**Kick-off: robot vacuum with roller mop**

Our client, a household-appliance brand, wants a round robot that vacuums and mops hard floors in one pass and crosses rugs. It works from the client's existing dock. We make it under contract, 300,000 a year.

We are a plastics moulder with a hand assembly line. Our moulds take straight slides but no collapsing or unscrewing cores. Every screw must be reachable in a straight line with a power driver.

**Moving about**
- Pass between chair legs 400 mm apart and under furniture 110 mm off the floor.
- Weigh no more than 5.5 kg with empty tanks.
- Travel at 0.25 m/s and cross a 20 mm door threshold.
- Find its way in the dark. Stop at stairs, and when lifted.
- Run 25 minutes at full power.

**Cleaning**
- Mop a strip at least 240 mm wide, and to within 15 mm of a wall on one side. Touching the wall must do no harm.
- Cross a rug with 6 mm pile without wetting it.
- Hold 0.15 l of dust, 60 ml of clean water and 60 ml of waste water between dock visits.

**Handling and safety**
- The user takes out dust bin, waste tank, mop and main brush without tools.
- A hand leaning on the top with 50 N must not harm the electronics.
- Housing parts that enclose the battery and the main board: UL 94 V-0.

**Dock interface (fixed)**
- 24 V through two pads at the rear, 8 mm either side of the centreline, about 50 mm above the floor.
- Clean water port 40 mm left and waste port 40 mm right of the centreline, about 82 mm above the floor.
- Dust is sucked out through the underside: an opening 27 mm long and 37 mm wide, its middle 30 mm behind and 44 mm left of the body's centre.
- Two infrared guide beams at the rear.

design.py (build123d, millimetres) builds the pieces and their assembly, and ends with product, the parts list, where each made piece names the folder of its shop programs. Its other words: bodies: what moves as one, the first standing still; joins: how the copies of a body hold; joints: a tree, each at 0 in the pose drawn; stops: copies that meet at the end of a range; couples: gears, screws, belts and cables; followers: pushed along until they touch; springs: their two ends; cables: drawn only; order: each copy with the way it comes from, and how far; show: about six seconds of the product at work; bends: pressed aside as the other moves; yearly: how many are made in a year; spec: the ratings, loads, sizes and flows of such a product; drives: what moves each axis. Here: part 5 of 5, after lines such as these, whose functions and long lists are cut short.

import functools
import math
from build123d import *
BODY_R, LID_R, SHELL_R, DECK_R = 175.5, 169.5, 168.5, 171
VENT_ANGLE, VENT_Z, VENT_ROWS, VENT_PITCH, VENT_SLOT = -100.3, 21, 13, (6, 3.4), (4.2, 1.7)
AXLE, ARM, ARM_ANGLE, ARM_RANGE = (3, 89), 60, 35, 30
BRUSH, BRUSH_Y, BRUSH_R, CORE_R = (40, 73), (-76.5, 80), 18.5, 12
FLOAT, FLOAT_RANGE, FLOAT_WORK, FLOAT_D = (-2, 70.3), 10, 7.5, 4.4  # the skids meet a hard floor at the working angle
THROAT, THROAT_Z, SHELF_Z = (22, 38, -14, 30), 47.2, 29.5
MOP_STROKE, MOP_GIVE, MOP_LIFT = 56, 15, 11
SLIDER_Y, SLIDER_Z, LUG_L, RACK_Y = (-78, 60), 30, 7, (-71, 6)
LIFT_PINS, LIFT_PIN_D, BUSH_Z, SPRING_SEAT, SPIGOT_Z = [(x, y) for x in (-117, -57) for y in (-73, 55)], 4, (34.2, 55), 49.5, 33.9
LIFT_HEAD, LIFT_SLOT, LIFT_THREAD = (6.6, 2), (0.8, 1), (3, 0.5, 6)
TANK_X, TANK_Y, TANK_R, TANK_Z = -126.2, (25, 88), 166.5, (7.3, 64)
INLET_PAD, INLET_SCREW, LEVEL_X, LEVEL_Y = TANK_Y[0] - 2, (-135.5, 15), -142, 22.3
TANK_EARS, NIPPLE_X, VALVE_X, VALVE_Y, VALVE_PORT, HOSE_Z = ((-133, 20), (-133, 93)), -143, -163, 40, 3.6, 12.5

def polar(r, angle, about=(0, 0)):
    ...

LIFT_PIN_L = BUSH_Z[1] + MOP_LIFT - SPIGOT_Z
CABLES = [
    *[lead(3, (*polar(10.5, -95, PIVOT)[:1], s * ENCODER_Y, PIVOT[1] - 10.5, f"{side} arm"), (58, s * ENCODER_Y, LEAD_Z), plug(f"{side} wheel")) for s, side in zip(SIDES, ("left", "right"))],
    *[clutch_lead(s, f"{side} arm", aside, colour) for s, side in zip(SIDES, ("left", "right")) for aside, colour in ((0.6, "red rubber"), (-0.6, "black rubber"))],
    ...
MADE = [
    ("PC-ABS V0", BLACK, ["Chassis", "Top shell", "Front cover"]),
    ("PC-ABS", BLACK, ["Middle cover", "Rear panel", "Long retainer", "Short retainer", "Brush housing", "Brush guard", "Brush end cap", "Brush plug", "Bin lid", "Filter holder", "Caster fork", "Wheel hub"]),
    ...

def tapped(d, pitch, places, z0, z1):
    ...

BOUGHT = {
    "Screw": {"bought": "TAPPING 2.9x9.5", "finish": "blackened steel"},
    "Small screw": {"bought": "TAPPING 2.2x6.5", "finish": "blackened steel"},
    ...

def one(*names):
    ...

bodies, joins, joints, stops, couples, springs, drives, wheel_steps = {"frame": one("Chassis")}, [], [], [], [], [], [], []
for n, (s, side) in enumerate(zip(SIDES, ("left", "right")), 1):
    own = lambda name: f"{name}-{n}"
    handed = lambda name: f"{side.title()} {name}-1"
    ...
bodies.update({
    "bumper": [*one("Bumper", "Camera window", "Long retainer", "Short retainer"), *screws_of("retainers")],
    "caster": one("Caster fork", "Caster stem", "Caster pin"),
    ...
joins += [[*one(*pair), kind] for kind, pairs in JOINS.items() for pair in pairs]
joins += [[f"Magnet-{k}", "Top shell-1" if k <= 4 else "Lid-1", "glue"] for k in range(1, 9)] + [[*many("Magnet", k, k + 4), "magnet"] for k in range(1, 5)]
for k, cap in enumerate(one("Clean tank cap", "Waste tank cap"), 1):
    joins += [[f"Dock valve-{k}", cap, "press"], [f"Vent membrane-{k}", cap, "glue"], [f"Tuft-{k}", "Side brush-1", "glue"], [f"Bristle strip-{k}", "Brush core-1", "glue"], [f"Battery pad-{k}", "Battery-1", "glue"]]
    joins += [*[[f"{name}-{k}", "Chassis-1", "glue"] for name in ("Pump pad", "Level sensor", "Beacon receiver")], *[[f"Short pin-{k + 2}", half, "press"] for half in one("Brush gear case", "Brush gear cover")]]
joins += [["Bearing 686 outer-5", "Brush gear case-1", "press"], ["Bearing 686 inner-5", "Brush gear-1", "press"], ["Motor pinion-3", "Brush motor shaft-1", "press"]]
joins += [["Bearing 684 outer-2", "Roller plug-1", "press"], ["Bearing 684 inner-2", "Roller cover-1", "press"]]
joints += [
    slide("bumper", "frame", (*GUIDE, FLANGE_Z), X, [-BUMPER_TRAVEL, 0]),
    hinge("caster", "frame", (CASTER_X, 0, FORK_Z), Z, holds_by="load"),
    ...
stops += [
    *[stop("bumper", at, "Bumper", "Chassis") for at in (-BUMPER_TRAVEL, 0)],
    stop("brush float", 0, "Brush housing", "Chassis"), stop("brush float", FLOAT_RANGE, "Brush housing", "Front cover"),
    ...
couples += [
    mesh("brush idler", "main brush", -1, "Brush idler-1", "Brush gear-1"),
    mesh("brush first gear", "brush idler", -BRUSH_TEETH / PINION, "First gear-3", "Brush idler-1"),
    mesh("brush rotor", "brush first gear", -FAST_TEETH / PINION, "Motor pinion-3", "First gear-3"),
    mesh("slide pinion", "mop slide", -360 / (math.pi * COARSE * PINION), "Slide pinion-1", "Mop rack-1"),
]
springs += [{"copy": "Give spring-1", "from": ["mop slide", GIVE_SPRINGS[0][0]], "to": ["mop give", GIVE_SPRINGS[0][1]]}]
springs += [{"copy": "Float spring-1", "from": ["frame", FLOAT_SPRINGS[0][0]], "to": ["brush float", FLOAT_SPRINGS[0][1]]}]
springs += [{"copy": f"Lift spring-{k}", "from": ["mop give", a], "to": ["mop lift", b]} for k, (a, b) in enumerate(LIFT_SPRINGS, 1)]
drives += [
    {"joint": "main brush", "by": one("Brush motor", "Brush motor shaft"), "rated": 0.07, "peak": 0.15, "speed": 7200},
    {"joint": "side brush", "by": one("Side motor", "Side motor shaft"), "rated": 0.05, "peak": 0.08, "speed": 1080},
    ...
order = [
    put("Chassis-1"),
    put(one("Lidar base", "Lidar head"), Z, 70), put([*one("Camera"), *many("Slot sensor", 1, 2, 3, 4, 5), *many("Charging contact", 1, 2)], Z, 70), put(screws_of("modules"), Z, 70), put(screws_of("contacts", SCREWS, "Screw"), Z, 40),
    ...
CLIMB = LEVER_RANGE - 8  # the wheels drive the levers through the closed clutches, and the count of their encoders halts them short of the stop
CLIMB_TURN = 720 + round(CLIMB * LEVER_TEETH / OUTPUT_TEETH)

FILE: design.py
THREADS = {
    "Lift pin": [{"male": True, "d": LIFT_THREAD[0], "pitch": LIFT_THREAD[1], "from": [0, 0, LIFT_PIN_L + LIFT_THREAD[1]], "to": [0, 0, LIFT_PIN_L + LIFT_THREAD[2]]}],
    "Mop slider": tapped(*LIFT_THREAD[:2], LIFT_PINS, SPIGOT_Z, SLIDER_Z - 4),
}

product = {
    "name": "Robot vacuum with roller mop",
    "yearly": 300000,
    "pieces": {
        **{name: {"folder": name.lower().replace(" ", "_"), "material": material, "finish": finish, **({"threads": THREADS[name]} if name in THREADS else {})} for material, finish, names in MADE for name in names},
        **BOUGHT,
    },
    "bodies": bodies,
    "joins": joins,
    "joints": joints,
    "stops": stops,
    "couples": couples,
    "followers": [{"joint": "mop lift", "between": one("Lift yoke", "Lift cam"), "toward": 1}],
    "bends": [one("Throat bellows", "Chassis")],  # its lip stays in the chassis' shelf while the folds open
    "springs": springs,
    "drives": drives,
    # Rails: VBAT 14.4 V, 11.5 A at full work, from the 4S2P pack (lead "battery") through a 15 A fuse and a P-channel switch, which the slide switch under the lid turns off.
    #        The dock gives 24 V (leads "dock"); an LT3652HV charges with 2 A up to 16.7 V, and stops on the pack's thermistor or at the STM32's word.
    #        +5V, 2 A, from an AP63205 step-down converter on VBAT; +3V3, 0.3 A, from an AMS1117 on +5V.
    # Wheel motors: a DRV8871 each, limited to 1.4 A; their open-collector Hall encoders on inputs of the STM32 (leads "left wheel", "right wheel").
    # Lever clutches: 0.14 A, an AO3400 each with a freewheel diode; they share a 0.5 A resettable fuse on VBAT with their wheel's encoder.
    # Main brush 1.8 A, roller 1.1 A, side brush 0.27 A: a DRV8870 each, whose shunt the STM32 reads to find a jam. Mop slide and mop lift 0.27 A: a DRV8871 each (leads of those names).
    # Clean and waste water pumps: a 0.5 A resettable fuse, an AO3400 and a freewheel diode each (leads "mop slide", "mop lift"). Fan: VBAT, 7 A, with PWM and tachometer (leads "fan").
    # Cliff, carpet, wheel-drop, bumper, mop-home and level sensors: +3V3, inputs of the STM32 (leads "cliff 1" to "cliff 4", "drop", "bumper", "mop slide", "rear sensors").
    # Lidar, camera and beacon receivers: the processor module's UART, USB and inputs (leads "lidar", "camera", "rear sensors"). Speaker: PAM8302 (lead "speaker").
    # Stop: either key (lead "keys"), a cliff or a dropped wheel makes the STM32 switch all bridges, the clutches, the pumps and the fan off.
    "cables": CABLES,
    "order": order,
    "show": [
        {"move": {"left wheel": 360, "right wheel": 360, "main brush": 720, "side brush": 720, "lidar": 720, "fan": 720, "caster": 120, "caster wheel": 360}, "seconds": 1.5, "steady": True},
        {"move": {"lift cam": 180, "left arm": ARM_RANGE, "right arm": ARM_RANGE, "brush float": FLOAT_WORK, "roller": 360}, "seconds": 1},
        {"move": {"mop slide": MOP_STROKE, "roller": 1080, "main brush": 1440, "side brush": 1440, "left wheel": 720, "right wheel": 720}, "seconds": 1.5, "steady": True},
        {"move": {"mop slide": 0, "lift cam": 0}, "seconds": 1},
        {"move": {"left lever": CLIMB, "right lever": CLIMB, "left wheel": CLIMB_TURN, "right wheel": CLIMB_TURN}, "seconds": 1},
    ],
    "spec": {
        "grams": 4950,
        "volts": 14.4,
        "flows": [
            {"of": "air", "in": [BRUSH[0] - 10, 8, THROAT_Z + 2], "out": [*polar(BODY_R - 6, VENT_ANGLE), VENT_Z + 20]},
            {"of": "water", "in": [VALVE_X + 4, -VALVE_Y, HOSE_Z], "out": [NIPPLE_X, 6 - TANK_Y[0], HOSE_Z], "bore": 1.5},
            {"of": "water", "in": [NIPPLE_X, INLET_PAD - 9.2, HOSE_Z], "out": [VALVE_X + 4, VALVE_Y, HOSE_Z], "bore": 1.5},
        ],
    },
}
